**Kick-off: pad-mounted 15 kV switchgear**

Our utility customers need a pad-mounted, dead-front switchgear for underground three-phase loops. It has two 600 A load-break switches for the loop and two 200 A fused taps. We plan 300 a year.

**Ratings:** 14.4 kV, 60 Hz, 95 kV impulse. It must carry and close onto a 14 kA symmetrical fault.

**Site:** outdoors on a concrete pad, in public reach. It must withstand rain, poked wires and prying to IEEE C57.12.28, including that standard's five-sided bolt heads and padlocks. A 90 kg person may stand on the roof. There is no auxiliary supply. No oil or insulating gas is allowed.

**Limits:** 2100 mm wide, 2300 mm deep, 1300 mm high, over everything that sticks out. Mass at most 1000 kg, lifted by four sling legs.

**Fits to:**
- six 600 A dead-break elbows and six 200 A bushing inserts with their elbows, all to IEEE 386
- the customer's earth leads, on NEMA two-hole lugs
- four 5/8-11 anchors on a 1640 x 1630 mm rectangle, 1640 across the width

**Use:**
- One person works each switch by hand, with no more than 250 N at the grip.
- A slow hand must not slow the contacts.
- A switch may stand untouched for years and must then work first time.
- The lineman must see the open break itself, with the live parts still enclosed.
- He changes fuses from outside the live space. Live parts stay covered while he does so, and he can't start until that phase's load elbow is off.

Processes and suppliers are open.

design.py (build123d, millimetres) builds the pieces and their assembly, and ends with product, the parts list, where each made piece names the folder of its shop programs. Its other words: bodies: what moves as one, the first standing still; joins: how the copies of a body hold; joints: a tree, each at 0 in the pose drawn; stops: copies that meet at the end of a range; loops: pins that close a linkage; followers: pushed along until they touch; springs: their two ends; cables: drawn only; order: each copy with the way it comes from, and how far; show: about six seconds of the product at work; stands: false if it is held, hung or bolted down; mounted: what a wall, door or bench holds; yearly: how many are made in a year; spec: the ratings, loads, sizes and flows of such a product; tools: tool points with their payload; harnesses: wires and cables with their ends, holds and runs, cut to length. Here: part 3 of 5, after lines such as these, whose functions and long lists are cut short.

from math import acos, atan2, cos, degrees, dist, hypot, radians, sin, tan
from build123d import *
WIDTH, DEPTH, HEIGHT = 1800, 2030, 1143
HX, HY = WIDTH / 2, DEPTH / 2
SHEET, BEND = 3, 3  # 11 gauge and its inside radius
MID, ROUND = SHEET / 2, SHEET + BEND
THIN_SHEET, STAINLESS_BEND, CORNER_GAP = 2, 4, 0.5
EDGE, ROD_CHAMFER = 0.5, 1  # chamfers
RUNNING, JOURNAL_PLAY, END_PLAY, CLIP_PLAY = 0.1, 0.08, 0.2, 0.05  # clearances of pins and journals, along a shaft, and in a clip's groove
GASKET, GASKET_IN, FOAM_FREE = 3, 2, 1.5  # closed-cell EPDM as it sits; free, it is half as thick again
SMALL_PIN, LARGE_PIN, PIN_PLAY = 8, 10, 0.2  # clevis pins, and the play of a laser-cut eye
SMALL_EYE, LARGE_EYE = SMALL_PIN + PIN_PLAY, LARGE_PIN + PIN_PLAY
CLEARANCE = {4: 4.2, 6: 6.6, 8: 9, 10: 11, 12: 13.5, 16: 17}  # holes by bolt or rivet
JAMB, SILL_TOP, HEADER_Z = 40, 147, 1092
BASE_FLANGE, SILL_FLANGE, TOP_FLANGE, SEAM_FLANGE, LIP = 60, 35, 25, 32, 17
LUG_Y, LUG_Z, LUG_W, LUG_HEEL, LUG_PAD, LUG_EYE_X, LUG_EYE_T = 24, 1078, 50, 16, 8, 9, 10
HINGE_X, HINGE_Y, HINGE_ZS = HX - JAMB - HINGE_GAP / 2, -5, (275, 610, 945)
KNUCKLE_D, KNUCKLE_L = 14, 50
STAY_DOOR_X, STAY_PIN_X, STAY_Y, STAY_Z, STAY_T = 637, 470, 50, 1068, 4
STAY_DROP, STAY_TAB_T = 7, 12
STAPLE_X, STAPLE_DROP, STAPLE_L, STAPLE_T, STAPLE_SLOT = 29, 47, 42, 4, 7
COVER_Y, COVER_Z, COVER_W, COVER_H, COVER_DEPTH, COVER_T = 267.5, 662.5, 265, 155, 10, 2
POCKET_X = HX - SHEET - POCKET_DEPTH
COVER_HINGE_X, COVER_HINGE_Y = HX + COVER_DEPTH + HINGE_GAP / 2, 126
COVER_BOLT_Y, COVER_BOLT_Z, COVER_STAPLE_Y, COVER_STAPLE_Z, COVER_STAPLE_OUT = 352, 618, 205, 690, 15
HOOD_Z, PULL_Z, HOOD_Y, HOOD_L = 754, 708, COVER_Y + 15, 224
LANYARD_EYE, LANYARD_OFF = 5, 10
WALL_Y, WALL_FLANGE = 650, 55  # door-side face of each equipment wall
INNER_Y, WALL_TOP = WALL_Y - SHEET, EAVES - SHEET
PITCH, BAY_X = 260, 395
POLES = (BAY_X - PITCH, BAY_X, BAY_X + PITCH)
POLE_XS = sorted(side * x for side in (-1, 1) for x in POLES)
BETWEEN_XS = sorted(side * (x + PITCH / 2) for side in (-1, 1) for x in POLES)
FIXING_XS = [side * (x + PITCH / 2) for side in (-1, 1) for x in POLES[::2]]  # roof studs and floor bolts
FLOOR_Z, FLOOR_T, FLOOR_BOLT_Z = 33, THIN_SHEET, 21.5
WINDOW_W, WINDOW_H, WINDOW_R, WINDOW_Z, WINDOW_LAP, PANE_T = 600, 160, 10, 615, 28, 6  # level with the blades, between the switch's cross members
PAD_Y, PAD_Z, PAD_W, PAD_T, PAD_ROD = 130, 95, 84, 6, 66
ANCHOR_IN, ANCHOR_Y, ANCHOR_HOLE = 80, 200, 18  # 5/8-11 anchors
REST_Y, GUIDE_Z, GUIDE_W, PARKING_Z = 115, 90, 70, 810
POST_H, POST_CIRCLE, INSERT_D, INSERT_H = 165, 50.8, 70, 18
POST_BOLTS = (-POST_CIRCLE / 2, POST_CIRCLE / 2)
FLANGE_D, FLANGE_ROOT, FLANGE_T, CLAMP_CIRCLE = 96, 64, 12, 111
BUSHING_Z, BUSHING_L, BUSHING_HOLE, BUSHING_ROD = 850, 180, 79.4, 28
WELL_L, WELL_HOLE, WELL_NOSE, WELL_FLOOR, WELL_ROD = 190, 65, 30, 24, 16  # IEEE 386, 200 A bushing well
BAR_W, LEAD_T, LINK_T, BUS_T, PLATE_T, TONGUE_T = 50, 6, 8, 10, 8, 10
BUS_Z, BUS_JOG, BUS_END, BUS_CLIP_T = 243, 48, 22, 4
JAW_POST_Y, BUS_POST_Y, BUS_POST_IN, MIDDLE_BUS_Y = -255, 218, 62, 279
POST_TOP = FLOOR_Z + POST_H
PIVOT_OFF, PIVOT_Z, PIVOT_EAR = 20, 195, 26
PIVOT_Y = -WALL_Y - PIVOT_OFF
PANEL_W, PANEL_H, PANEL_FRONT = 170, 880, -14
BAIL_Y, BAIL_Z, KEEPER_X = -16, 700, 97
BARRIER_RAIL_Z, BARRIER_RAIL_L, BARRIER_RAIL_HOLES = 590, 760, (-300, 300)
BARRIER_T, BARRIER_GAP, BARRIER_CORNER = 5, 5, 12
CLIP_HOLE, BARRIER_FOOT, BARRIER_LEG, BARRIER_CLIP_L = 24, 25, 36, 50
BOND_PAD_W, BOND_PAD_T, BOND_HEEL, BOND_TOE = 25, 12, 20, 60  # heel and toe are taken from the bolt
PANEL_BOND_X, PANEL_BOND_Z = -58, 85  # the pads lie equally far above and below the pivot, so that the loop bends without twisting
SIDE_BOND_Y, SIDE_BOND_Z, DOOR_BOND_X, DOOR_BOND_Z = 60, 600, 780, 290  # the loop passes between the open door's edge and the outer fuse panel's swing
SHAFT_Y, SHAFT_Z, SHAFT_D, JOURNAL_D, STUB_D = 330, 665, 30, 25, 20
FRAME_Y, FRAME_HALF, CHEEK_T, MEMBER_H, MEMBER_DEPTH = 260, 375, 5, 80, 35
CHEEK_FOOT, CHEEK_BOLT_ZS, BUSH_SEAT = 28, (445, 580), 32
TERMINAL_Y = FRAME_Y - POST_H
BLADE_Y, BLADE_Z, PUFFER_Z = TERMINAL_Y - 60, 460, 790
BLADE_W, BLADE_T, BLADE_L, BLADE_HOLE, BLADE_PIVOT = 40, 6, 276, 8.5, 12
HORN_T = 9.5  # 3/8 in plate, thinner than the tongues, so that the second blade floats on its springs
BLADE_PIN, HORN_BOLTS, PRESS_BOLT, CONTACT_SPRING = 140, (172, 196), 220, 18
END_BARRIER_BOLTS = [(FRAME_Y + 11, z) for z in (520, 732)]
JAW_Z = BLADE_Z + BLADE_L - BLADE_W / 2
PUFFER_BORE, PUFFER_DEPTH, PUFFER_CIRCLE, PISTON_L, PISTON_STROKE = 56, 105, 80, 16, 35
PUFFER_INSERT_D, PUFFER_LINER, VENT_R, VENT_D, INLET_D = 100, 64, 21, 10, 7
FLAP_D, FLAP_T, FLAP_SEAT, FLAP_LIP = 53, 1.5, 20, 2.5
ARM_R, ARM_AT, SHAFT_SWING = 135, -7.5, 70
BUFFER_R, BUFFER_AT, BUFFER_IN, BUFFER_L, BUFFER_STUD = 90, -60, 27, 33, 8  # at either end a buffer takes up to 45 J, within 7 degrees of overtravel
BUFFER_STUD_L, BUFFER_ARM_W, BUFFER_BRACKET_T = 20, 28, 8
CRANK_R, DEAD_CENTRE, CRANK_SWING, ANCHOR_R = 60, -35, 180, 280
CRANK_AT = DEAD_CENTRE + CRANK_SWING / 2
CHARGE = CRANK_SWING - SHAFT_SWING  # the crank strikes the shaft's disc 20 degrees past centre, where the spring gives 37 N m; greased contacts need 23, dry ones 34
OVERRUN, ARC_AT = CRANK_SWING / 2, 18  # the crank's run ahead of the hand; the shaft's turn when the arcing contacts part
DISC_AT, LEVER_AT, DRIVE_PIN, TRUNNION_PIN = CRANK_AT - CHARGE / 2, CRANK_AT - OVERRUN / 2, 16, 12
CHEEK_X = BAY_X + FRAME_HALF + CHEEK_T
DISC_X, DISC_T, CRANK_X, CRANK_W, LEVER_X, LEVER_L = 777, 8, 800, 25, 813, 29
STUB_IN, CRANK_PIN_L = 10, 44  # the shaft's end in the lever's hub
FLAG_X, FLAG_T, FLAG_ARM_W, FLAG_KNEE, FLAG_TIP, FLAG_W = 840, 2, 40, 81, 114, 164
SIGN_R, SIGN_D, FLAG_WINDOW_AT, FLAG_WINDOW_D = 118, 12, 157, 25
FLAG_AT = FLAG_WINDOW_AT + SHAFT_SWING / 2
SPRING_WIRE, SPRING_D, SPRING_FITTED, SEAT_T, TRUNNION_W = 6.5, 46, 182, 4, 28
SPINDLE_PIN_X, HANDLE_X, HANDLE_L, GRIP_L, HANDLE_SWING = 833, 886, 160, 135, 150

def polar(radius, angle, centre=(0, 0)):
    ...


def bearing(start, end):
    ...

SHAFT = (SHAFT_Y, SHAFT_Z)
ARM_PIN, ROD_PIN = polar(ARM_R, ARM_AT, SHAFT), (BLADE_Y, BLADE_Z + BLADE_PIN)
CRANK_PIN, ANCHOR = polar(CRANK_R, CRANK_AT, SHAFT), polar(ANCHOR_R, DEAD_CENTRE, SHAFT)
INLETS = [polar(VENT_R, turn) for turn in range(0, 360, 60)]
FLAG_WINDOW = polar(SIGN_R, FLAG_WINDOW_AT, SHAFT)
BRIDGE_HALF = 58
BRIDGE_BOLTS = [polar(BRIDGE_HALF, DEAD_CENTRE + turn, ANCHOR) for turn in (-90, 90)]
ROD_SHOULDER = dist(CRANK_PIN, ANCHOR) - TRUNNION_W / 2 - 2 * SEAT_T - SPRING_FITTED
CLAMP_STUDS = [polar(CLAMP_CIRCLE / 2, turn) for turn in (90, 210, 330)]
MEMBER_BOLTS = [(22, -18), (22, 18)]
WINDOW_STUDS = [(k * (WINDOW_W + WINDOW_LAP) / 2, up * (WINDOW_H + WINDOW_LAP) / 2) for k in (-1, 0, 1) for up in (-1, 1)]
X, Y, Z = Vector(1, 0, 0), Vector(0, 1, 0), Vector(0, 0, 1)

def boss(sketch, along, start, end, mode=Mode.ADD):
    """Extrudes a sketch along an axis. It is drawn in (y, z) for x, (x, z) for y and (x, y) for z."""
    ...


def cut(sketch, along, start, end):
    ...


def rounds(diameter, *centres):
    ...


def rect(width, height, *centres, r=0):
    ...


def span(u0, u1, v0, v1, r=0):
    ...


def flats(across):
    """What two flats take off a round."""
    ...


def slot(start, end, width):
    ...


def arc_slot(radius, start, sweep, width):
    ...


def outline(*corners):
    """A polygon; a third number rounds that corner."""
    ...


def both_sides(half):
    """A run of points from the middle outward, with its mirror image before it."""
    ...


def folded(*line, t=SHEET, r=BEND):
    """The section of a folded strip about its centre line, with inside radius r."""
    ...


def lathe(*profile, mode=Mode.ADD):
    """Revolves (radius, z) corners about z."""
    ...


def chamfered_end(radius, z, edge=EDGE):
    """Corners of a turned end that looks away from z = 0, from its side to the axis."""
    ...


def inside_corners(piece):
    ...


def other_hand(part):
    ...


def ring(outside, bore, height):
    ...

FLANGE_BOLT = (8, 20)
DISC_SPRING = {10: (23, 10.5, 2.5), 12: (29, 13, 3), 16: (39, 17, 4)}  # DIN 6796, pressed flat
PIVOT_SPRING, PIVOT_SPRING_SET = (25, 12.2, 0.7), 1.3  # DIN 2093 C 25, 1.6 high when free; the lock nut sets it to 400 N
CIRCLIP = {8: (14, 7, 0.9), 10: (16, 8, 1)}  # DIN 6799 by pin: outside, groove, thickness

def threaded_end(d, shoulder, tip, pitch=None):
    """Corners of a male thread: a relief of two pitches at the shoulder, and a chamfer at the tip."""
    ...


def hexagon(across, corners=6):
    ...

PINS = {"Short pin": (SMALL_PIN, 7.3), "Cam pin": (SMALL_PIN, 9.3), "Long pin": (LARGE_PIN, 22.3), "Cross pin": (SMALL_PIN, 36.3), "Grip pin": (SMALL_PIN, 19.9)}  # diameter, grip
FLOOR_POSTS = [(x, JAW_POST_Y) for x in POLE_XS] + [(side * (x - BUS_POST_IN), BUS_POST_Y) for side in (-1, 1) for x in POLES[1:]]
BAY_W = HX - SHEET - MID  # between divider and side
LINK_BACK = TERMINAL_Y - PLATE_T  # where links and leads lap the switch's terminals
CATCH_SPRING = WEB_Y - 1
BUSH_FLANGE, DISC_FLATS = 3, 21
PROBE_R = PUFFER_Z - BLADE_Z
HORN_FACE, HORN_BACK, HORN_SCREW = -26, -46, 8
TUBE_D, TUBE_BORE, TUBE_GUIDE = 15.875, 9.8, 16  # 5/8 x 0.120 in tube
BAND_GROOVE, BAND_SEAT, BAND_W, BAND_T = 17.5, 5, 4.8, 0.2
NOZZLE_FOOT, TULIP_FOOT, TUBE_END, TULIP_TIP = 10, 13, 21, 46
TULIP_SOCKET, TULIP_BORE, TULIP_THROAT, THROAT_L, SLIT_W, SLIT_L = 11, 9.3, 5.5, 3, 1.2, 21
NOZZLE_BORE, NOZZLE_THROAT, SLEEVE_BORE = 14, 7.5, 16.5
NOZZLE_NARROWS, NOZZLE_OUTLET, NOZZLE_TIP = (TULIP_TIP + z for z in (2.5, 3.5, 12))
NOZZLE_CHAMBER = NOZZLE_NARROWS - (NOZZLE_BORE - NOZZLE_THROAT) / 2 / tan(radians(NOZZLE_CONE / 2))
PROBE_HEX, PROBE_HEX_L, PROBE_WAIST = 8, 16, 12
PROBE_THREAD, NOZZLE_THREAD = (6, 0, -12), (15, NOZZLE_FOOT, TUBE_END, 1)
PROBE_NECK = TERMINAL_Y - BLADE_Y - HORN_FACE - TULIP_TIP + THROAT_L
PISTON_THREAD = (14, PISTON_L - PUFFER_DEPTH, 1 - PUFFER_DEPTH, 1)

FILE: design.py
def make_arcing_horn():
    """Screwed to one blade; it carries the probe round the jaw, and keeps the open blades apart."""
    half, low, high, top, corner = 16, HORN_BOLTS[0] - 14, HORN_BOLTS[1] + 12, PROBE_R + 11, 5
    throat, neck, nape = (-12, 210, 8), (HORN_FACE, 230, 10), (HORN_BACK, 210, 20)
    with BuildPart() as piece:
        boss(outline((half, low, corner), (half, high, corner), throat, neck, (HORN_FACE, top, 3), (HORN_BACK, top, 9), nape, (-half, low, corner)), "x", -TONGUE_T / 2, HORN_T - TONGUE_T / 2)
        cut(rounds(HORN_SCREW, *[(0, z) for z in HORN_BOLTS]), "x", -TONGUE_T, TONGUE_T)
        cut(rounds(PROBE_THREAD[0], (0, PROBE_R)), "y", HORN_BACK, HORN_FACE)
    return piece.part


def make_arcing_probe():
    """Its waist spreads the tulip's fingers, and its knob lies just behind them: a long cone to go in, a steep back to hold."""
    waist, knob, tip, back_angle = TULIP_THROAT / 2 + 0.1, TULIP_THROAT / 2 + 0.35, 1.5, 55
    ramp, cone, end = (PROBE_NECK + z for z in (0.2, 1.5, 8))
    with BuildPart() as piece:
        lathe((0, end), (tip, end, 1), (knob, cone), (knob, ramp + (knob - waist) / tan(radians(back_angle))), (waist, ramp), (waist, ramp - PROBE_WAIST), (knob, ramp - PROBE_WAIST - 1), (knob, 0),
              *threaded_end(*PROBE_THREAD), (0, PROBE_THREAD[2]))
        boss(hexagon(PROBE_HEX), "z", 0, PROBE_HEX_L)
    return piece.part


def make_tulip_tube():
    """Carries the arcing current and the puff of air; z points to the blade from the insulator's face."""
    r, bore, socket = TUBE_D / 2, TUBE_BORE / 2, TULIP_SOCKET / 2
    with BuildPart() as piece:
        lathe((bore, PISTON_THREAD[2]), *threaded_end(*PISTON_THREAD)[::-1], (r, PISTON_THREAD[1]), (r, NOZZLE_FOOT), *threaded_end(*NOZZLE_THREAD), (socket, TUBE_END), (socket, TULIP_FOOT), (bore, TULIP_FOOT))
    return piece.part


def make_contact_band():
    """Its arched louvres lead the arcing current from the jaw plate into the sliding tube."""
    back, crown = BAND_GROOVE / 2, TUBE_D / 2 - 0.04
    with BuildPart() as piece:
        lathe((back, 0), (crown + BAND_T, BAND_W / 2), (back, BAND_W), (back - BAND_T, BAND_W), (crown, BAND_W / 2), (back - BAND_T, 0))
        cut(span(0, back, -1, 1), "z", 0, BAND_W)
    return piece.part


def make_tulip():
    """Four spring fingers close behind the probe's knob. They run dry, and hold 160 to 220 N; drawing the piston takes 110."""
    nose, nose_l, lead_in, drill_point = 4, 4, 0.6, 140
    finger, bore, throat, lip = (TULIP_SOCKET - RUNNING) / 2, TULIP_BORE / 2, TULIP_THROAT / 2, TULIP_TIP - THROAT_L
    with BuildPart() as piece:
        lathe((bore, TULIP_FOOT), (finger, TULIP_FOOT), (finger, TULIP_TIP - nose_l), (nose, TULIP_TIP), (throat + lead_in, TULIP_TIP), (throat, TULIP_TIP - 1), (throat, lip),
              (bore, lip - (bore - throat) / tan(radians(drill_point / 2))))
        cut(rect(SLIT_W, TUBE_D) + rect(TUBE_D, SLIT_W), "z", TULIP_TIP - SLIT_L, TULIP_TIP)
    return piece.part


def make_nozzle():
    """Its throat, just ahead of the tulip, is the narrowest place in the air's way, so the blast is fastest at the arc's root."""
    body, nose, mouth, socket = 11, 9, 7, TUBE_END + 2
    thread, bore, throat = NOZZLE_THREAD[0] / 2, NOZZLE_BORE / 2, NOZZLE_THROAT / 2
    with BuildPart() as piece:
        lathe((thread, NOZZLE_FOOT), (body, NOZZLE_FOOT), (body, NOZZLE_OUTLET), (nose, NOZZLE_TIP), (mouth, NOZZLE_TIP), (throat, NOZZLE_OUTLET), (throat, NOZZLE_NARROWS), (bore, NOZZLE_CHAMBER),
              (bore, socket), (thread, socket))
    return piece.part


def make_puffer_piston():
    """Its sleeve guides the spring and ends the stroke on the jaw plate. While it is drawn out, air comes in through its crown, past the flap."""
    play, sleeve = 0.25, 12
    back, face, r, thread, bore = -PUFFER_DEPTH, PISTON_L - PUFFER_DEPTH, (PUFFER_BORE - play) / 2, PISTON_THREAD[0] / 2, SLEEVE_BORE / 2
    lip, crown, seat = back + FLAP_LIP, back + FLAP_LIP + FLAP_T, FLAP_SEAT / 2
    with BuildPart() as piece:
        lathe((thread, back), (sleeve - EDGE, back), (sleeve, back + EDGE), (sleeve, lip), (seat, lip), (seat, crown), (r - EDGE, crown), (r, crown + EDGE), (r, face), (sleeve, face),
              (sleeve, -PISTON_STROKE - ROD_CHAMFER), (sleeve - ROD_CHAMFER, -PISTON_STROKE), (bore, -PISTON_STROKE), (bore, face), (thread, face))
        cut(rounds(INLET_D, *INLETS), "z", crown, face)
    return piece.part


def make_puffer_flap():
    """The puffer's inlet valve, stretched into the piston's groove."""
    return ring(FLAP_D, FLAP_SEAT, FLAP_T)


# ---------------------------------------------------------------- over-centre drive and handle; z is the shaft's axis

CRANK_FORK, CRANK_ROOT, ROD_EYE_D, ROD_EYE_T, ROD_EYE_L, ROD_NECK, GUIDE_ROD = 12.5, CRANK_R - 22, 27, 12, 32, 14, 14
TRUNNION_HALF = CRANK_X - CHEEK_X
TRUNNION_SHOULDER = TRUNNION_HALF - 0.3
HUB_D, SPINDLE_PIN, HANDLE_W, HANDLE_T, HANDLE_FORK = 36, 6, 20, 15, 15.6
HEX_AF, HEX_L, SPINDLE_COLLAR, LANYARD_R = 19, 16, 3, 23
HEX_FOOT = POCKET_X + SHEET + BUSH_FLANGE + SPINDLE_COLLAR - HANDLE_X
FORK_KNEE = polar(HANDLE_W / 2 / sin(radians(HANDLE_SWING / 2)), -HANDLE_SWING / 2)


def drive_disc_blank():
    diameter, width, corner = 156, 140, 15
    with BuildPart() as piece:
        boss(rounds(diameter) & rect(2 * diameter, width), "z", 0, DISC_T)
        fillet(piece.edges().filter_by(Axis.Z).filter_by(lambda edge: abs(edge.center().Y) > 1), corner)
    return piece.part


def make_drive_disc():
    """Sits on the shaft's square; the crank pin strikes the ends of its slot."""
    with BuildPart() as piece:
        add(drive_disc_blank())
        cut(arc_slot(CRANK_R, -CHARGE / 2, CHARGE, DRIVE_PIN + PIN_PLAY), "z", 0, DISC_T)
        cut(rounds(JOURNAL_D) & rect(DISC_FLATS + RUNNING / 2, DISC_FLATS + RUNNING / 2), "z", 0, DISC_T)
    return piece.part


def make_right_flag():
    """Keyed on the switch shaft, so it shows where the blades are, whatever the handle does: a bar when closed, a round when open."""
    foot, face = FLAG_T / 2, FLAG_X - DISC_X - DISC_T
    closed, opened = (polar(SIGN_R, 90 + way * SHAFT_SWING / 2) for way in (-1, 1))
    with BuildPart() as piece:
        boss(folded((0, foot), (FLAG_KNEE, foot), (FLAG_KNEE, face - foot), (FLAG_TIP, face - foot), t=FLAG_T), "x", -FLAG_ARM_W / 2, FLAG_ARM_W / 2)
        boss(rounds(FLAG_ARM_W), "z", 0, FLAG_T)
        boss(span(-FLAG_W / 2, FLAG_W / 2, FLAG_KNEE + BEND + FLAG_T, FLAG_TIP, r=5), "z", face - FLAG_T, face)
        cut(Rot(Z=DISC_AT - FLAG_AT + 90) * (rounds(JOURNAL_D + PIN_PLAY) & rect(DISC_FLATS + PIN_PLAY, DISC_FLATS + PIN_PLAY)), "z", 0, FLAG_T)
        cut(Pos(closed) * Rot(Z=-FLAG_AT) * rect(SIGN_D, SIGN_D / 3, r=1), "z", face - FLAG_T, face)
        cut(rounds(SIGN_D, opened), "z", face - FLAG_T, face)
    return piece.part


def make_left_flag():
    return other_hand(make_right_flag())


def buffer_place(way):
    """The foot of a buffer, about the shaft; the arm swings clockwise from x."""
    return Rot(Z=(way - 1) * SHAFT_SWING / 2) * facing((BUFFER_R, way * (BUFFER_ARM_W / 2 + BUFFER_L), -BUFFER_IN), Y * -way, X)


def make_buffer_arm():
    hub, thick, beyond, corner = 62, 15, 18, 4
    with BuildPart() as piece:
        boss(span(0, BUFFER_R + beyond, -BUFFER_ARM_W / 2, BUFFER_ARM_W / 2, r=corner), "z", -thick / 2, thick / 2)
        boss(rounds(hub), "z", -thick / 2, thick / 2)
        fillet(inside_corners(piece), 2 * corner)
        Hole((SHAFT_D + 2 * PIN_PLAY) / 2)
    return piece.part


def make_buffer_bracket():
    """Stands on edge on the cheek, round the swing of the buffer arm."""
    height, inward, outward = 50, 18, 38
    turn, leg = SHAFT_SWING / 2, (BUFFER_ARM_W + BUFFER_BRACKET_T) / 2 + BUFFER_L
    tip, knee = ([polar(leg, way * (turn + 90) - turn, polar(radius, (way - 1) * turn)) for way in (-1, 1)] for radius in (BUFFER_R - inward, BUFFER_R + outward))
    with BuildPart() as piece:
        boss(folded(tip[0], knee[0], polar((BUFFER_R + outward) / cos(radians(turn)), -turn), knee[1], tip[1], t=BUFFER_BRACKET_T, r=1.5 * BUFFER_BRACKET_T), "z", -height, 0)
        with Locations(buffer_place(-1), buffer_place(1)):
            Hole(CLEARANCE[BUFFER_STUD] / 2, BUFFER_BRACKET_T)
    return piece.part


def make_buffer():
    end, belly, bore, floor = 13, 18.5, 7, 6
    with BuildPart() as piece:
        lathe((0, 0), (end, 0), (belly, BUFFER_L / 4, 10), (belly, 3 * BUFFER_L / 4, 10), (end, BUFFER_L), (bore, BUFFER_L), (bore, floor), (0, floor))
        boss(rounds(BUFFER_STUD), "z", -BUFFER_STUD_L, 0)
    return piece.part


def make_spring_crank():
    width, centres = 36, CRANK_R - 2
    with BuildPart() as piece:
        boss(slot((0, 0), (centres, 0), width), "z", -CRANK_W / 2, CRANK_W / 2)
        cut(span(CRANK_ROOT, centres + width, -width, width), "z", -CRANK_FORK / 2, CRANK_FORK / 2)
        cut(rounds(STUB_D), "z", -CRANK_W, CRANK_W)
        cut(rounds(DRIVE_PIN, (CRANK_R, 0)), "z", -CRANK_W, CRANK_W)
    return piece.part


def make_crank_pin():
    """Tight in the crank."""
    interference = 0.05
    with BuildPart() as piece:
        Cylinder((DRIVE_PIN + interference) / 2, CRANK_PIN_L)
        chamfer(piece.edges().filter_by(GeomType.CIRCLE), EDGE)
    return piece.part


def make_spring_rod():
    """z runs from the crank pin through the trunnion."""
    head, bevel, shank, taper, nose, nose_l, tail = 14, 3, 10, 4, 5.5, 2, 16
    end, eye, stem = round(dist(CRANK_PIN, ANCHOR)) + tail, ROD_EYE_D / 2, (GUIDE_ROD - RUNNING) / 2
    with BuildPart() as piece:
        lathe(*chamfered_end(eye, -head, bevel)[::-1], (eye, ROD_NECK), (shank, ROD_NECK + taper), (shank, ROD_SHOULDER), (stem, ROD_SHOULDER), (stem, end - nose_l), (nose, end), (0, end))
        cut(flats(ROD_EYE_T), "z", -head, ROD_EYE_L)
        cut(rounds(DRIVE_PIN + PIN_PLAY), "x", -eye, eye)
    return piece.part


def make_spring_seat():
    coil_play, top, lead_in = 0.5, SEAT_T + 42, 4
    bore, flange, spigot = (GUIDE_ROD + PIN_PLAY) / 2, SPRING_D / 2 - coil_play, SPRING_D / 2 - SPRING_WIRE - coil_play
    with BuildPart() as piece:
        lathe((bore, 0), (flange, 0), (flange, SEAT_T), (spigot, SEAT_T), (spigot, top - lead_in), (spigot - lead_in / 2, top), (bore, top))
    return piece.part


def make_trunnion():
    with BuildPart() as piece:
        Box(TRUNNION_W, TRUNNION_W, 2 * TRUNNION_SHOULDER)
        Cylinder(TRUNNION_PIN / 2, 2 * (TRUNNION_HALF + CHEEK_T))
        cut(rounds(GUIDE_ROD), "x", -TRUNNION_W, TRUNNION_W)
    return piece.part


def make_trunnion_bridge():
    width, leg, rim = 40, 35, 13
    foot, top = CHEEK_T / 2, 2 * TRUNNION_HALF + CHEEK_T / 2
    with BuildPart() as piece:
        boss(folded(*both_sides([(leg, top), (leg, foot), (BRIDGE_HALF + rim, foot)]), t=CHEEK_T, r=CHEEK_T), "x", -width / 2, width / 2)
        cut(rounds(CLEARANCE[8], (0, -BRIDGE_HALF), (0, BRIDGE_HALF)), "z", 0, CHEEK_T)
        cut(rounds(TRUNNION_PIN + PIN_PLAY), "z", top - foot, top + foot)
    return piece.part


def make_input_lever():
    """Pushes the crank past centre; the slot lets the spring throw it on ahead of the hand."""
    web_angle, rim_w, root_d, web_blend, hub_blend = OVERRUN / 2 + 15, 35, 44, 5, 2
    with BuildPart() as piece:
        boss(outline((0, 0), *[polar(CRANK_R, k * web_angle) for k in (-1, 0, 1)]), "z", 0, DISC_T)
        boss(arc_slot(CRANK_R, -OVERRUN / 2, OVERRUN, rim_w), "z", 0, DISC_T)
        boss(rounds(root_d), "z", 0, DISC_T)
        fillet(inside_corners(piece), web_blend)
        boss(rounds(HUB_D), "z", 0, LEVER_L - END_PLAY)
        fillet(inside_corners(piece), hub_blend)
        cut(arc_slot(CRANK_R, -OVERRUN / 2, OVERRUN, DRIVE_PIN + PIN_PLAY), "z", 0, DISC_T)
        cut(rounds(STUB_D), "z", 0, LEVER_L)
        cut(rounds(SPINDLE_PIN, (0, SPINDLE_PIN_X - LEVER_X)), "y", -HUB_D, HUB_D)
    return piece.part


def make_handle_spindle():
    """z = 0 is the pivot of the fitted handle."""
    collar_r, crown, bevel, hub_play = 15, HEX_AF / 2 - 1, 4, 0.04
    top, collar, step, end = HEX_FOOT + HEX_L, HEX_FOOT - SPINDLE_COLLAR, LEVER_X + LEVER_L - HANDLE_X, LEVER_X + STUB_IN + 1 - HANDLE_X
    journal, stub = (JOURNAL_D - JOURNAL_PLAY) / 2, (STUB_D - hub_play) / 2
    with BuildPart() as piece:
        boss(hexagon(HEX_AF), "z", HEX_FOOT, top)
        lathe((crown, top), (crown + bevel, top), (crown + bevel, top - bevel), mode=Mode.SUBTRACT)
        lathe(*chamfered_end(stub, end, ROD_CHAMFER)[::-1], (stub, step), (journal, step), (journal, collar), (collar_r, collar), (collar_r, HEX_FOOT), (0, HEX_FOOT))
        cut(rounds(SPINDLE_PIN, (0, SPINDLE_PIN_X - HANDLE_X)), "y", -STUB_D, STUB_D)
    return piece.part


def handle_socket_casting():
    """About the handle's pivot. The two slopes of the fork's floor stop the handle stowed and swung out."""
    top, ear_w, ear_t, hex_play, hex_corner, blend, fork_l = 12, 12, 4, 0.5, 0.8, 0.5, 30
    with BuildPart() as piece:
        lathe((0, HEX_FOOT), (HUB_D / 2, HEX_FOOT), (HUB_D / 2, top, 2), (0, top))
        boss(slot((0, 0), (LANYARD_R, 0), ear_w), "z", HEX_FOOT, HEX_FOOT + ear_t)
        cut(outline((-fork_l, -HANDLE_W / 2), (*FORK_KNEE, 5), polar(fork_l, 180 - HANDLE_SWING, FORK_KNEE), (fork_l, 2 * top), (-fork_l, 2 * top)), "y", -HANDLE_FORK / 2, HANDLE_FORK / 2)
        with BuildSketch(Plane.XY.offset(HEX_FOOT)) as socket:
            add(hexagon(HEX_AF + hex_play))
            fillet(socket.vertices(), hex_corner)
        extrude(amount=HEX_L + 1, mode=Mode.SUBTRACT)
        fillet([edge for edge in inside_corners(piece) if edge.center().Z > HEX_FOOT + HEX_L], blend)
        cut(rounds(LANYARD_EYE, (LANYARD_R, 0)), "z", HEX_FOOT, HEX_FOOT + ear_t)
    return piece.part


def make_handle_socket():
    with BuildPart() as piece:
        add(handle_socket_casting())
        cut(rounds(SMALL_PIN), "y", -HUB_D, HUB_D)
    return piece.part


def make_handle_arm():
    half, heel, heel_l, ramp_l, heel_h, root = HANDLE_T / 2, -HANDLE_L - 4, 14, 15, 15, 5  # the heel stops the unfolded grip
    with BuildPart() as piece:
        boss(slot((0, 0), (-HANDLE_L, 0), HANDLE_W), "y", -half, half)
        boss(outline((heel, -root), (heel, -heel_h), (heel + heel_l, -heel_h), (heel + heel_l + ramp_l, -root)), "y", -half, half)
        cut(rounds(SMALL_PIN, (0, 0), (-HANDLE_L, 0)), "y", -half, half)
    return piece.part


def make_handle_grip():
    y, web, start, ear_w, ear_l = (HANDLE_FORK + THIN_SHEET) / 2, 12.75, 4, 18, 20
    with BuildPart() as piece:
        boss(folded(*both_sides([(y, web), (y, -ear_w / 2)]), t=THIN_SHEET, r=THIN_SHEET), "x", start, GRIP_L)
        for side in (-1, 1):
            boss(slot((0, 0), (ear_l, 0), ear_w), "y", side * y - THIN_SHEET / 2, side * y + THIN_SHEET / 2)
        cut(rounds(SMALL_EYE), "y", -HANDLE_FORK, HANDLE_FORK)
    return piece.part


# ---------------------------------------------------------------- coil springs

COILS = {  # wire, outside diameter, active coils, free length, fitted length
    "Drive spring": (SPRING_WIRE, SPRING_D, 13, 192, SPRING_FITTED),
    "Puffer spring": (2.2, 31, 8, 139, PUFFER_DEPTH - PISTON_L),  # 54 to 91 N
    "Contact spring": (2.2, 14, 3.5, 22.2, CONTACT_SPRING),  # 150 N, 130 N of it on the jaw, which dry blades leave at a pull of about 105 N
    "Latch spring": (0.7, 7, 6, 19, CATCH_SPRING),  # 4 to 13 N
}


def coil_spring(name):
    wire, outside, _, _, fitted = COILS[name]
    return ring(outside, outside - 2 * wire, fitted)


def make_drive_spring():
    return coil_spring("Drive spring")


def make_puffer_spring():
    return coil_spring("Puffer spring")


def make_contact_spring():
    return coil_spring("Contact spring")


def make_latch_spring():
    return coil_spring("Latch spring")


# ---------------------------------------------------------------- layout: where each copy goes, in the order of assembly

PLACES, BODIES = {}, {"cabinet": []}
JOINS, JOINTS, STOPS, LOOPS, FOLLOWERS, SPRINGS, CABLES, HARNESSES = [], [], [], [], [], [], [], []
SIDES = {1: "right", -1: "left"}
ENDS = {"front": Pos(0, -HY, 0), "rear": Rot(Z=180) * Pos(0, -HY, 0)}


def facing(at, way, across=None):
    """A place whose z points along way and whose x points across."""
    return Location(Plane(Vector(at), x_dir=across, z_dir=way))


def flipped(side):
    return Rot(Y=0 if side > 0 else 180)


def turned(side):
    return Rot(Z=0 if side > 0 else 180)


def listed(vector):
    return [round(v, 4) + 0.0 for v in vector]

class Bench:
    """A sub-assembly: it places copies in its own frame, on a body, and keeps the steps that put them in."""

    def __init__(self, name, frame=Location(), body="cabinet", steps=None):
        self.name, self.frame, self.body, self.steps = name, frame, body, [] if steps is None else steps

    def at(self, frame=Location(), body=None):
        return Bench(self.name, self.frame * frame, body or self.body, self.steps)

    def aside(self, name, frame=Location(), body=None):
        return Bench(name, self.frame * frame, body or self.body)

    def point(self, at):
        return listed((self.frame * Pos(Vector(at))).position)

    def way(self, way):
        return listed((self.frame * Pos(Vector(way))).position - self.frame.position)

    def place(self, piece, at=Location()):
        PLACES.setdefault(piece, []).append(self.frame * at)
        name = f"{piece}-{len(PLACES[piece])}"
        BODIES.setdefault(self.body, []).append(name)
        return name

    def step(self, names, way=None, travel=60, **more):
        if isinstance(way, list):
            more["path"] = [self.way(move) for move in way]
        elif way is not None:
            more.update({"from": self.way(way), "travel": travel})
        self.steps.append({"put": names, **more})

    def put(self, piece, at=Location(), way=None, travel=60, **joins):
        """One copy, or one at each of a list of places; joins as weld=other copy."""
        names = [self.place(piece, place) for place in (at if isinstance(at, list) else [at])]
        self.step(names, way, travel)
        for kind, others in joins.items():
            JOINS.extend([name, other, kind] for name in names for other in (others if isinstance(others, list) else [others]))
        return names if isinstance(at, list) else names[0]

    def take(self, group, way=None, travel=60, **more):
        self.steps.append({"group": group.name, "steps": group.steps})
        self.step(["@" + group.name], way, travel, **more)

    def swing(self, at, axis, angle):
        return {"at": self.point(at), "axis": self.way(axis), "angle": angle}

    def stack(self, piece, spots, way, lift=0, travel=40, then=(), **joins):
        """Copies square to the faces at spots; then lists the further moves of their way out."""
        return self.put(piece, [facing(Vector(spot) + way * lift, way) for spot in spots], [way * travel, *then] if then else way, travel, **joins)

    def bolt(self, size, length, spots, way, grip=None, sprung=False, reach=2, then=(), locked=False):
        """Bolts on the faces at spots, heads toward way; with a grip they take nuts. A sprung joint has a disc spring under the nut, or else under the head."""
        disc = DISC_SPRING[size][2] if sprung else 0
        if sprung and not grip:
            self.stack(f"Disc spring M{size}", spots, way, travel=10, then=then)
        bolts = self.stack(f"Bolt M{size}x{length}", spots, way, 0 if grip else disc, length + (5 if then else reach), then)
        if grip and sprung:
            self.stack(f"Disc spring M{size}", spots, -way, grip, length - grip + reach)
        if grip:
            self.stack(f"Lock nut M{size}" if locked else f"Nut M{size}", spots, -way, grip + disc, length - grip + reach)
        return bolts

    def barrier_bolts(self, spots, way, grip):
        """Flange bolts on the barrier's face at spots, with their nuts on the steel behind it."""
        size, length = FLANGE_BOLT
        self.stack("Flange bolt", spots, way, travel=length + 2)
        self.stack(f"Nut M{size}", spots, -way, grip, length - grip + 2)

    def pin(self, piece, at, way, across, then=()):
        """A clevis pin with its head toward way, and its clip."""
        size, grip = PINS[piece]
        name, = self.stack(piece, [at], way, travel=grip + 5, then=then)
        self.clip(size, Vector(at) - way * grip, -way, across, name)
        return name

    def clip(self, size, at, way, across, pin):
        return self.put(f"Circlip {CIRCLIP[size][1]}", facing(at, way, -across), across, 12, snap=pin)

    def joint(self, name, kind, on, at, axis, travel=None, stops=(), **more):
        """The joint that carries this bench's body; stops are the pairs that meet at the ends of its travel."""
        JOINTS.append({"name": name, "type": kind, "on": on, "moves": self.body, "at": self.point(at), "axis": self.way(axis), **({"range": list(travel)} if travel else {}), **more})
        STOPS.extend({"joint": name, "at": end, "between": list(pair)} for end, pair in zip(travel or (), stops) if pair)

    def loop(self, other, at, axis, along=None):
        LOOPS.append({"between": [self.body, other], "at": self.point(at), "axis": self.way(axis), **({"type": "slot", "along": self.way(along)} if along else {})})

    def spring(self, name, start, other, end):
        SPRINGS.append({"copy": name, "from": [self.body, self.point(start)], "to": [other, self.point(end)]})

    def cast(self, piece, frame, inserts, way, travel=60):
        """An epoxy body with the inserts that it is cast round."""
        mould = self.aside(f"{piece.lower()} {len(PLACES.get(piece, [])) + 1}", frame)
        names = [mould.put(insert, at, Z if k else None) for k, (insert, at) in enumerate(inserts)]
        mould.put(piece, Location(), X, 100, overmould=names)
        self.take(mould, way, travel)
        return names

    def post(self, at, way):
        return self.cast("Post insulator", facing(at, way, X), [("Post insert", Rot(X=180)), ("Post insert", Pos(Z=POST_H))], way)

    def studs(self, piece, spots, way, sheet):
        """Clinch studs, pressed in from behind, that stand out of the sheet's face at spots."""
        self.put(piece, [facing(Vector(spot) - way * SHEET, way) for spot in spots], -way, 35, press=sheet)

    def clamp_studs(self, frame, sheet):
        self.at(frame).studs("Stud M10x30", [(u, v, 0) for u, v in CLAMP_STUDS], Z, sheet)

    def clamp(self, frame):
        flange = self.at(frame)
        flange.put("Bushing clamp", Pos(Z=FLANGE_T), Z, WELL_L)
        flange.stack("Nut M10", [(u, v, FLANGE_T + SHEET) for u, v in CLAMP_STUDS], Z, travel=12)

    def bond_pad(self, frame, way, sheet):
        """Welds a pad to the sheet; gives its copy, place and body for the bond that comes later."""
        return self.put("Bond pad", frame, way, weld=sheet), frame, self.body


def bushing_place(x):
    return facing((x, INNER_Y, BUSHING_Z), -Y, -X)


def weld_walls(shell, met):
    wall = shell.aside("fuse wall")
    front = wall.put("Fuse wall", Rot(Z=180) * Pos(Y=INNER_Y))
    wall.put("Pivot bracket", [Pos(x, PIVOT_Y, PIVOT_Z) for x in POLE_XS], -Y, weld=front)
    wall.put("Bail keeper", [Pos(x + side * KEEPER_X, PIVOT_Y, PIVOT_Z + BAIL_Z) * flipped(side) for x in POLE_XS for side in SIDES], -Y, weld=front)
    wall.put("Parking stand", [Pos(x, -WALL_Y, PARKING_Z) for x in BETWEEN_XS], -Y, weld=front)
    wall.put("Cable guide", [Pos(x, -WALL_Y, GUIDE_Z) * flipped(x) * Pos(X=-GUIDE_W / 2) for x in BETWEEN_XS], -Y, weld=front)
    wall.put("Barrier rail", [Pos(x, -INNER_Y, BARRIER_RAIL_Z) * flipped(-1) for x in (0, *BETWEEN_XS)], Y, weld=front)
    for x in POLE_XS:
        met[x, "bond"] = wall.at(Pos(x, PIVOT_Y, PIVOT_Z)).bond_pad(facing((PANEL_BOND_X, PIVOT_OFF, -PANEL_BOND_Z), -Y, X), -Y, front)
    dividers = {"front": wall.put("Divider", ENDS["front"], -Y, weld=front)}
    for side in SIDES:
        rest = wall.put("Panel rest", Pos(side * (MID + BAY_W / 2), REST_Y - HY, PIVOT_Z + PANEL_FRONT) * Rot(X=-90), X * side, weld=dividers["front"])
        JOINS.append([rest, side_of("front", side), "weld"])
    shell.take(wall, -X, 100)
    wall = shell.aside("switch wall")
    rear = wall.put("Switch wall", Pos(Y=INNER_Y))
    wall.put("Parking stand", [Pos(x, WALL_Y, PARKING_Z) * turned(-1) for x in BETWEEN_XS], Y, weld=rear)
    wall.studs("Stud M6x20", [(side * BAY_X + u, WALL_Y, WINDOW_Z + v) for side in SIDES for u, v in WINDOW_STUDS], Y, rear)
    for x in POLE_XS:
        wall.clamp_studs(bushing_place(x), rear)
    dividers["rear"] = wall.put("Divider", ENDS["rear"], Y, weld=rear)
    shell.take(wall, -X, 100)
    return {"front": front, "rear": rear}, dividers


def side_of(end, side):
    """The side panel on that hand of one who faces that end."""
    return f"{end.capitalize()} {SIDES[side if end == 'front' else -side]} side-1"


def weld_shell(shell):
    """Gives the copies that doors and panels later meet."""
    met = {}
    shell.put("Front right side", Pos(X=HX))
    shell.put("Rear right side", Pos(X=HX), Y, weld="Front right side-1")
    walls, dividers = weld_walls(shell, met)
    for end, frame in ENDS.items():
        sill = shell.aside(f"{end} sill", frame)
        met[end, "sill"] = sill.put("Sill")
        sill.put("Louvre baffle", Pos(Z=GASKET + SHEET), Y, weld=met[end, "sill"])
        shell.take(sill, -X)
        header = shell.put("Header", frame * Pos(Z=HEADER_Z), -X)
        shell.at(frame).put("Stay tab", [Pos(side * STAY_PIN_X, STAY_Y, STAY_Z + STAY_DROP) for side in SIDES], Y, weld=header)
        JOINS.extend([side_of(end, side), member, "weld"] for member in (met[end, "sill"], header, walls[end]) for side in SIDES)
    shell.put("Front left side", Pos(X=-HX), -X, 100)
    shell.put("Rear left side", Pos(X=-HX), -X, 100, weld="Front left side-1")
    for end, frame in ENDS.items():
        bay = shell.at(frame)
        for side in SIDES:
            panel = side_of(end, side)
            bay.put("Anchor plate", Pos(side * (HX - ANCHOR_IN), ANCHOR_Y, GASKET + SHEET) * turned(side), [Z * 10, X * -side * 100, Z * -60], weld=panel)
            bay.put("Earth pad", Pos(side * MID, PAD_Y, PAD_Z) * flipped(side), X * side, weld=dividers[end])
            bay.put("Earth pad", Pos(side * (HX - SHEET), PAD_Y, PAD_Z) * flipped(-side), X * -side, weld=panel)
            bay.put("Lug pad", facing((side * (HX - SHEET), LUG_Y, LUG_Z), X * -side, Y), [Y * 80, X * -side * 100, Z * 100], weld=panel)
            bay.put("Lifting lug", facing((side * HX, LUG_Y, LUG_Z), X * side, Y), X * side, weld=panel)
            met[end, side, "bond"] = bay.bond_pad(facing((side * (HX - SHEET - BOND_HEEL), SIDE_BOND_Y, SIDE_BOND_Z), -Z, X * -side), X * -side, panel)
            met[end, side, "knuckles"] = bay.put("Hinge half", [Pos(side * HINGE_X, HINGE_Y, z - KNUCKLE_L / 2) * flipped(side) for z in HINGE_ZS], -Y, weld=panel)
    for side, hand in SIDES.items():
        panel = f"Rear {hand} side-1"
        met[side, "pocket"] = shell.put(f"{hand.capitalize()} handle pocket", Pos(side * POCKET_X, COVER_Y, SHAFT_Z) * Rot(Z=-90 * side), X * -side, weld=panel)
        shell.put("Drip strip", Pos(side * HX, HOOD_Y, HOOD_Z) * turned(side), X * side, weld=panel)
        shell.put("Cover staple", facing((side * (POCKET_X + SHEET), COVER_STAPLE_Y, COVER_STAPLE_Z), X * side, Y), X * side, weld=met[side, "pocket"])
        met[side, "knuckle"] = shell.put("Cover hinge half", Pos(side * COVER_HINGE_X, COVER_HINGE_Y, COVER_Z - KNUCKLE_L / 2) * flipped(side) * Rot(Z=90), X * side, weld=panel)
    return met


def fit_floor(unit):
    floor = unit.aside("floor")
    sheet = floor.put("Floor", Pos(Z=FLOOR_Z) * Rot(X=-90))
    floor.put("Floor rail", [Pos(0, y, FLOOR_Z - FLOOR_T) for y in (JAW_POST_Y, BUS_POST_Y)], -Z, weld=sheet)  # spot welds
    for x, y in FLOOR_POSTS:
        floor.post((x, y, FLOOR_Z), Z)
    floor.bolt(10, 20, [(x, y + v, FLOOR_Z - FLOOR_T - SHEET) for x, y in FLOOR_POSTS for v in POST_BOLTS], -Z)
    unit.take(floor, -Z, POST_TOP + 10)
    for way in (-1, 1):
        unit.bolt(6, 12, [(x, way * WALL_Y, FLOOR_BOLT_Z) for x in FIXING_XS], Y * way, SHEET + FLOOR_T, reach=60)
    for side, hand in SIDES.items():
        unit.put("Side gasket", Pos(X=side * (HX - (BASE_FLANGE + GASKET_IN) / 2)), -Z, glue=[f"Front {hand} side-1", f"Rear {hand} side-1"])
    for k, frame in enumerate(ENDS.values(), 1):
        unit.put("End gasket", frame, -Z, glue=f"Sill-{k}")


def fit_switch_wall(unit):
    for x in POLE_XS:
        unit.cast("Bushing", bushing_place(x), [("Bushing rod", Location())], -Y, 130)
        unit.clamp(bushing_place(x))
    for side in SIDES:
        unit.put("Window", Pos(side * BAY_X, WALL_Y, WINDOW_Z), Y)
        unit.put("Window frame", Pos(side * BAY_X, WALL_Y + PANE_T, WINDOW_Z), Y)
        unit.stack("Nut M6", [(side * BAY_X + u, WALL_Y + PANE_T + SHEET, WINDOW_Z + v) for u, v in WINDOW_STUDS], Y)


def fit_bus(unit):
    wall_posts = [side * (POLES[0] + PITCH / 2) for side in SIDES]
    for x in wall_posts:
        unit.post((x, INNER_Y, BUS_Z), -Y)
    unit.bolt(10, 20, [(x + u, WALL_Y, BUS_Z) for x in wall_posts for u in POST_BOLTS], Y)
    clips = [(x, y) for x, y in FLOOR_POSTS if y == BUS_POST_Y]
    unit.put("Bus clip", [Pos(x, y, POST_TOP) * turned(x) for x, y in clips], Z)
    unit.bolt(10, 20, [(x, y + v, POST_TOP + BUS_CLIP_T) for x, y in clips for v in POST_BOLTS], Z)
    unit.put("Outer bus", Pos(0, LINK_BACK, BUS_Z), Z, HEIGHT)
    unit.put("Middle bus", Pos(0, LINK_BACK, BUS_Z), Z, HEIGHT)
    unit.bolt(10, 25, [(x + u, INNER_Y - POST_H - BUS_T, BUS_Z) for x in wall_posts for u in POST_BOLTS], -Y)
    for side in SIDES:
        unit.bolt(10, 25, [(side * (x - BUS_JOG + BUS_T / 2 + BUS_CLIP_T), BUS_POST_Y, BUS_Z) for x in POLES[1:]], X * side, BUS_T + BUS_CLIP_T)


def on_shaft(side, x, angle=0, centre=SHAFT):
    """A place on an axis parallel to the switch shaft, z outward."""
    return facing((side * x, *centre), X * side, (0, *polar(1, angle)))


def build_switch_frame(switch, side):
    """The cross members are welded to the idle cheek; the drive cheek is bolted on, over the shaft."""
    hand, middle = SIDES[side], side * BAY_X
    idle_x, drive_x = middle - side * FRAME_HALF, middle + side * FRAME_HALF
    idle = switch.put(f"{SIDES[-side].capitalize()} cheek", Pos(idle_x, *SHAFT))
    members = [switch.at(Pos(middle, FRAME_Y, z)) for z in (BLADE_Z, PUFFER_Z)]
    for member in members:
        name = member.put("Cross member", Location(), X * side, weld=idle)
        member.put("Barrier clip", [Pos(X=way * PITCH / 2) * turned(-1) * flipped(-way) for way in SIDES], -Y, weld=name)
    switch.stack("Shaft bush", [(idle_x, *SHAFT)], X * side, press=idle)
    for k in (-1, 0, 1):
        members[0].post((k * PITCH, 0, 0), -Y)
        members[1].cast("Puffer insulator", facing((k * PITCH, 0, 0), -Y, X), [("Post insert", Rot(X=180)), ("Puffer insert", Pos(Z=POST_H))], -Y)
    for member in members:
        member.bolt(10, 20, [(k * PITCH + u, SHEET, 0) for k in (-1, 0, 1) for u in POST_BOLTS], Y)

    shaft = switch.aside(f"{hand} shaft", body=f"{hand} shaft")
    bar = shaft.put("Switch shaft", on_shaft(side, BAY_X, DISC_AT))
    for x in POLES:
        for offset in (-TONGUE_T / 2 - BLADE_T, TONGUE_T / 2):
            shaft.put("Shaft arm", on_shaft(side, x + offset, ARM_AT), X * side, 2 * FRAME_HALF, weld=bar)
    shaft.put("Buffer arm", on_shaft(side, BAY_X + FRAME_HALF - BUFFER_IN, BUFFER_AT + SHAFT_SWING / 2), X * side, FRAME_HALF, weld=bar)
    switch.take(shaft, X * side, 20)

    plate = switch.aside(f"{hand} drive cheek")
    cheek = plate.put(f"{hand.capitalize()} cheek", Pos(drive_x, *SHAFT))
    inside = plate.at(on_shaft(side, BAY_X + FRAME_HALF, BUFFER_AT + side * SHAFT_SWING / 2))
    inside.put("Buffer bracket", Location(), -Z, weld=cheek)
    plate.stack("Shaft bush", [(drive_x, *SHAFT)], X * -side, press=cheek)
    for way in (side, -side):
        seat = inside.at(buffer_place(way))
        seat.put("Buffer", Location(), Z, BUFFER_STUD_L + 2)
        seat.stack(f"Lock nut M{BUFFER_STUD}", [(0, 0, 0)], -Z, BUFFER_BRACKET_T, BUFFER_STUD_L)
    switch.take(plate, X * side)
    switch.bolt(8, 20, [(drive_x + side * CHEEK_T, FRAME_Y + u, z + v) for z in (BLADE_Z, PUFFER_Z) for u, v in MEMBER_BOLTS], X * side, CHEEK_T + SHEET, reach=45, locked=True)


def build_pole(switch, side, x):
    hand, pole = SIDES[side], switch.at(Pos(X=x))
    n = len(PLACES.get("Pushrod", [])) + 1
    face = facing((0, TERMINAL_Y, PUFFER_Z), -Y, X)
    puffer = pole.aside(f"puffer {n}", face, f"piston {n}")
    tube = puffer.put("Tulip tube")
    puffer.put("Tulip", Location(), Z, 15, solder=tube)  # tin-silver, which runs too cool to soften the fingers
    piston = puffer.put("Puffer piston", Location(), -Z, 80)
    puffer.put("Puffer flap", Pos(Z=FLAP_LIP - PUFFER_DEPTH), -Z, 10, snap=piston)
    pole.take(puffer, -Y, PUFFER_DEPTH + 5)
    coil = pole.put("Puffer spring", face * Pos(Z=PISTON_L - PUFFER_DEPTH), -Y, 140)
    pole.at(face).spring(coil, (0, 0, 0), puffer.body, (0, 0, PISTON_L - PUFFER_DEPTH))
    jaw = pole.aside(f"jaw {n}")
    plate = jaw.put("Jaw plate", Pos(0, TERMINAL_Y, PUFFER_Z))
    jaw.put("Jaw tongue", Pos(0, BLADE_Y, JAW_Z), -Y, solder=plate)  # silver-brazed by torch
    jaw.stack("Contact band", [(0, TERMINAL_Y, PUFFER_Z)], -Y, (PLATE_T - BAND_W) / 2, travel=PLATE_T, snap=plate)
    pole.take(jaw, -Y)
    pole.bolt(10, 25, [(0, LINK_BACK, PUFFER_Z + up * PUFFER_CIRCLE / 2) for up in (-1, 1)], -Y)
    pole.at(face, puffer.body).put("Nozzle", Location(), Z, 40)
    puffer.joint(f"puffer {n}", "slide", "cabinet", (0, 0, -PUFFER_DEPTH / 2), Z, (0, PISTON_STROKE), [(piston, f"Puffer insulator-{n}"), (piston, plate)], after=switch_open(hand))
    hinge = pole.aside(f"hinge terminal {n}")
    plate = hinge.put("Hinge plate", Pos(0, TERMINAL_Y, BLADE_Z))
    hinge.put("Hinge tongue", Pos(0, BLADE_Y, BLADE_Z), -Y, solder=plate)  # silver-brazed by torch
    pole.take(hinge, -Y)
    pole.bolt(10, 25, [(u, LINK_BACK, BLADE_Z) for u in POST_BOLTS], -Y)

    pivot, out = Pos(0, BLADE_Y, BLADE_Z), TONGUE_T / 2 + BLADE_T
    blade = pole.aside(f"blade {n}", pivot, f"blade {n}")
    blade.put("Arcing horn")
    blade.stack("Arcing probe", [(0, HORN_FACE, PROBE_R)], Y)
    for way in SIDES:
        blade.put("Blade", Pos(X=way * (out - BLADE_T / 2)), X * way)
    blade.bolt(HORN_SCREW, 20, [(-out, 0, z) for z in HORN_BOLTS], -X)  # set with thread locker; their tips guide the floating blade
    blade.bolt(8, 55, [(-out, 0, PRESS_BOLT)], -X)
    for piece, lift in (("Contact spring", 0), ("Lock nut M8", CONTACT_SPRING)):
        blade.stack(piece, [(out, 0, PRESS_BOLT)], X, lift)
    pole.take(blade, -Y)
    hub = pole.at(pivot, blade.body)
    hub.bolt(BLADE_PIVOT, 40, [(-out, 0, 0)], -X)
    for piece, lift in (("Pivot spring", 0), ("Lock nut M12", PIVOT_SPRING_SET)):
        hub.stack(piece, [(out, 0, 0)], X, lift, 20)
    blade.joint(f"blade {n}", "hinge", "cabinet", (0, 0, 0), X)
    rod = pole.at(body=f"pushrod {n}")
    rod.put("Pushrod", on_shaft(1, 0, bearing(ARM_PIN, ROD_PIN), ARM_PIN), Vector(0, *polar(1, bearing(ARM_PIN, ROD_PIN))), 380)
    pole.at(body=f"{hand} shaft").pin("Long pin", (-out, *ARM_PIN), -X, Y)
    pole.at(body=blade.body).pin("Long pin", (-out, *ROD_PIN), -X, -Y)
    rod.joint(f"pushrod {n}", "hinge", f"{hand} shaft", (0, *ARM_PIN), X)
    rod.loop(blade.body, (0, *ROD_PIN), X)


def build_drive(switch, side):
    hand, out = SIDES[side], X * side
    shaft = switch.at(body=f"{hand} shaft")
    disc = shaft.put("Drive disc", on_shaft(side, DISC_X, DISC_AT), out)
    shaft.put(f"{hand.capitalize()} flag", on_shaft(side, DISC_X + DISC_T, FLAG_AT - 90 * side), out)
    stops = [(f"Buffer arm-{len(PLACES['Buffer arm'])}", f"Buffer-{len(PLACES['Buffer']) - k}") for k in (1, 0)]
    shaft.joint(f"{hand} switch", "hinge", "cabinet", (side * BAY_X, *SHAFT), -X, (0, SHAFT_SWING), stops, after=charged(hand))

    crank = switch.aside(f"{hand} spring drive", body=f"{hand} crank")
    line = Vector(0, *polar(1, bearing(CRANK_PIN, ANCHOR)))
    along, reach = facing((side * CRANK_X, *CRANK_PIN), line, X), dist(CRANK_PIN, ANCHOR)
    rod, trunnion = crank.at(along, f"{hand} spring rod"), crank.at(along, f"{hand} trunnion")
    fork = crank.put("Spring crank", on_shaft(side, CRANK_X, CRANK_AT))
    rod.put("Spring rod", Location(), Z)
    pin = crank.put("Crank pin", on_shaft(side, CRANK_X, centre=CRANK_PIN), out, press=fork)
    rod.put("Spring seat", Pos(Z=ROD_SHOULDER), Z, reach)
    coil = rod.put("Drive spring", Pos(Z=ROD_SHOULDER + SEAT_T), Z, reach)
    trunnion.put("Spring seat", Pos(Z=reach - TRUNNION_W / 2) * Rot(X=180), Z, 100)
    trunnion.put("Trunnion", facing((0, 0, reach), X, Z), Z)
    switch.take(crank, out)
    rod.spring(coil, (0, 0, ROD_SHOULDER + SEAT_T), trunnion.body, (0, 0, ROD_SHOULDER + SEAT_T + SPRING_FITTED))
    crank.joint(f"{hand} crank", "hinge", shaft.body, (side * CRANK_X, *SHAFT), -X, (0, CHARGE), [(pin, disc)] * 2, after={**handle_out(hand), f"{hand} switch": 0})
    rod.joint(f"{hand} spring rod", "hinge", crank.body, (0, 0, 0), X)
    trunnion.joint(f"{hand} trunnion", "slide", rod.body, (0, 0, reach), -Z, (0, round(reach - ANCHOR_R + CRANK_R + 0.5)))
    trunnion.loop("cabinet", (0, 0, reach), X)
    switch.put("Trunnion bridge", on_shaft(side, CHEEK_X, DEAD_CENTRE, ANCHOR), out)
    switch.bolt(8, 25, [(side * (CHEEK_X + CHEEK_T), *spot) for spot in BRIDGE_BOLTS], out, 2 * CHEEK_T, locked=True)
    lever = switch.at(body=f"{hand} spindle").put("Input lever", on_shaft(side, LEVER_X, LEVER_AT), out)
    return lever, pin


def cover_open(hand):
    return {f"{hand} cover latch": 90, f"{hand} cover": 130}


def handle_out(hand):
    return {**cover_open(hand), f"{hand} handle": HANDLE_SWING, f"{hand} grip": 180}


def charged(hand):
    return {**handle_out(hand), f"{hand} crank": CHARGE, f"{hand} lost motion": CHARGE - OVERRUN}


def switch_open(hand):
    return {**charged(hand), f"{hand} switch": SHAFT_SWING}


def fit_switch(unit, side, met):
    hand, middle, out = SIDES[side], side * BAY_X, X * side
    switch = unit.aside(f"{hand} switch")
    build_switch_frame(switch, side)
    for k in (-1, 0, 1):
        build_pole(switch, side, middle + k * PITCH)
    lever, pin = build_drive(switch, side)
    for way in SIDES:
        switch.put("Switch barrier", Pos(middle + way * PITCH / 2, FRAME_Y) * turned(-1), -Y, 460)
        switch.barrier_bolts([(middle + way * (PITCH - BARRIER_T) / 2, FRAME_Y - CLIP_HOLE, z) for z in (BLADE_Z, PUFFER_Z)], X * -way, BARRIER_T + SHEET)
        switch.put("End barrier", Pos(middle + way * (FRAME_HALF - BARRIER_T / 2), FRAME_Y) * turned(-1), -Y, 460)
        switch.barrier_bolts([(middle + way * (FRAME_HALF - BARRIER_T), *spot) for spot in END_BARRIER_BOLTS], X * -way, BARRIER_T + CHEEK_T)
    unit.take(switch, [Y * -20, Z * (HEIGHT - 300)])
    unit.bolt(10, 20, [(middle + way * (FRAME_HALF - CHEEK_FOOT), INNER_Y - CHEEK_T, z) for way in SIDES for z in CHEEK_BOLT_ZS], -Y, CHEEK_T + SHEET)

    unit.stack("Shaft bush", [(side * (POCKET_X + SHEET), *SHAFT)], out, travel=70, press=met[side, "pocket"])
    unit.stack("Flag window", [(side * (POCKET_X + SHEET), *FLAG_WINDOW)], out, travel=70, snap=met[side, "pocket"])
    spindle = unit.at(on_shaft(side, HANDLE_X, LEVER_AT), f"{hand} spindle")
    stem = spindle.put("Handle spindle", Location(), Z, 90)
    spindle.stack("Spring pin", [(0, 0, SPINDLE_PIN_X - HANDLE_X)], Y * side, -HUB_D / 2, press=[lever, stem])
    spindle.joint(f"{hand} lost motion", "hinge", f"{hand} crank", (0, 0, LEVER_X - HANDLE_X), Z * side, (0, OVERRUN), [(lever, pin)] * 2, after=handle_out(hand))
    fit_handle(spindle, side)


def fit_handle(spindle, side):
    """The folding handle comes off the hexagon, so that it can be stowed and locked in with the switch open or closed."""
    hand = SIDES[side]
    socket = spindle.aside(f"{hand} handle", body=f"{hand} socket")
    handle, grip = socket.at(body=f"{hand} handle"), socket.at(Pos(X=-HANDLE_L), f"{hand} grip")
    fork = socket.put("Handle socket")
    arm = handle.put("Handle arm", Location(), Z)
    socket.pin("Cross pin", (0, HUB_D / 2, 0), Y, Z)
    channel = grip.put("Handle grip", Location(), Z)
    grip.pin("Grip pin", (0, HANDLE_FORK / 2 + THIN_SHEET, 0), Y, Z)
    spindle.take(socket, Z, 70)
    staple_eye = [side * (POCKET_X + SHEET + LANYARD_OFF), COVER_STAPLE_Y + STAPLE_T / 2, COVER_STAPLE_Z]
    CABLES.append({"d": 2, "finish": "stainless steel", "through": [["cabinet", staple_eye, [0, 1, 0]], ["cabinet", [side * (HANDLE_X - 16), SHAFT_Y + LANYARD_R, SHAFT_Z + 45], [0, 1, 0]],
                                                                  [socket.body, socket.point((LANYARD_R + 4, 0, HEX_FOOT + 4)), socket.way(-Z)]]})
    socket.joint(socket.body, "slide", spindle.body, (0, 0, HEX_FOOT), Z, (0, HEX_L + 4), [(fork, f"Handle spindle-{len(PLACES['Handle spindle'])}")], after=cover_open(hand), comes_out=True, holds_by="hand")
    handle.joint(f"{hand} handle", "hinge", socket.body, (0, 0, 0), Y, (0, HANDLE_SWING), [(arm, fork)] * 2, after=cover_open(hand))
    grip.joint(f"{hand} grip", "hinge", handle.body, (0, 0, 0), -Y, (0, 180), [None, (channel, arm)], after={**cover_open(hand), f"{hand} handle": 90}, holds_by="hand")
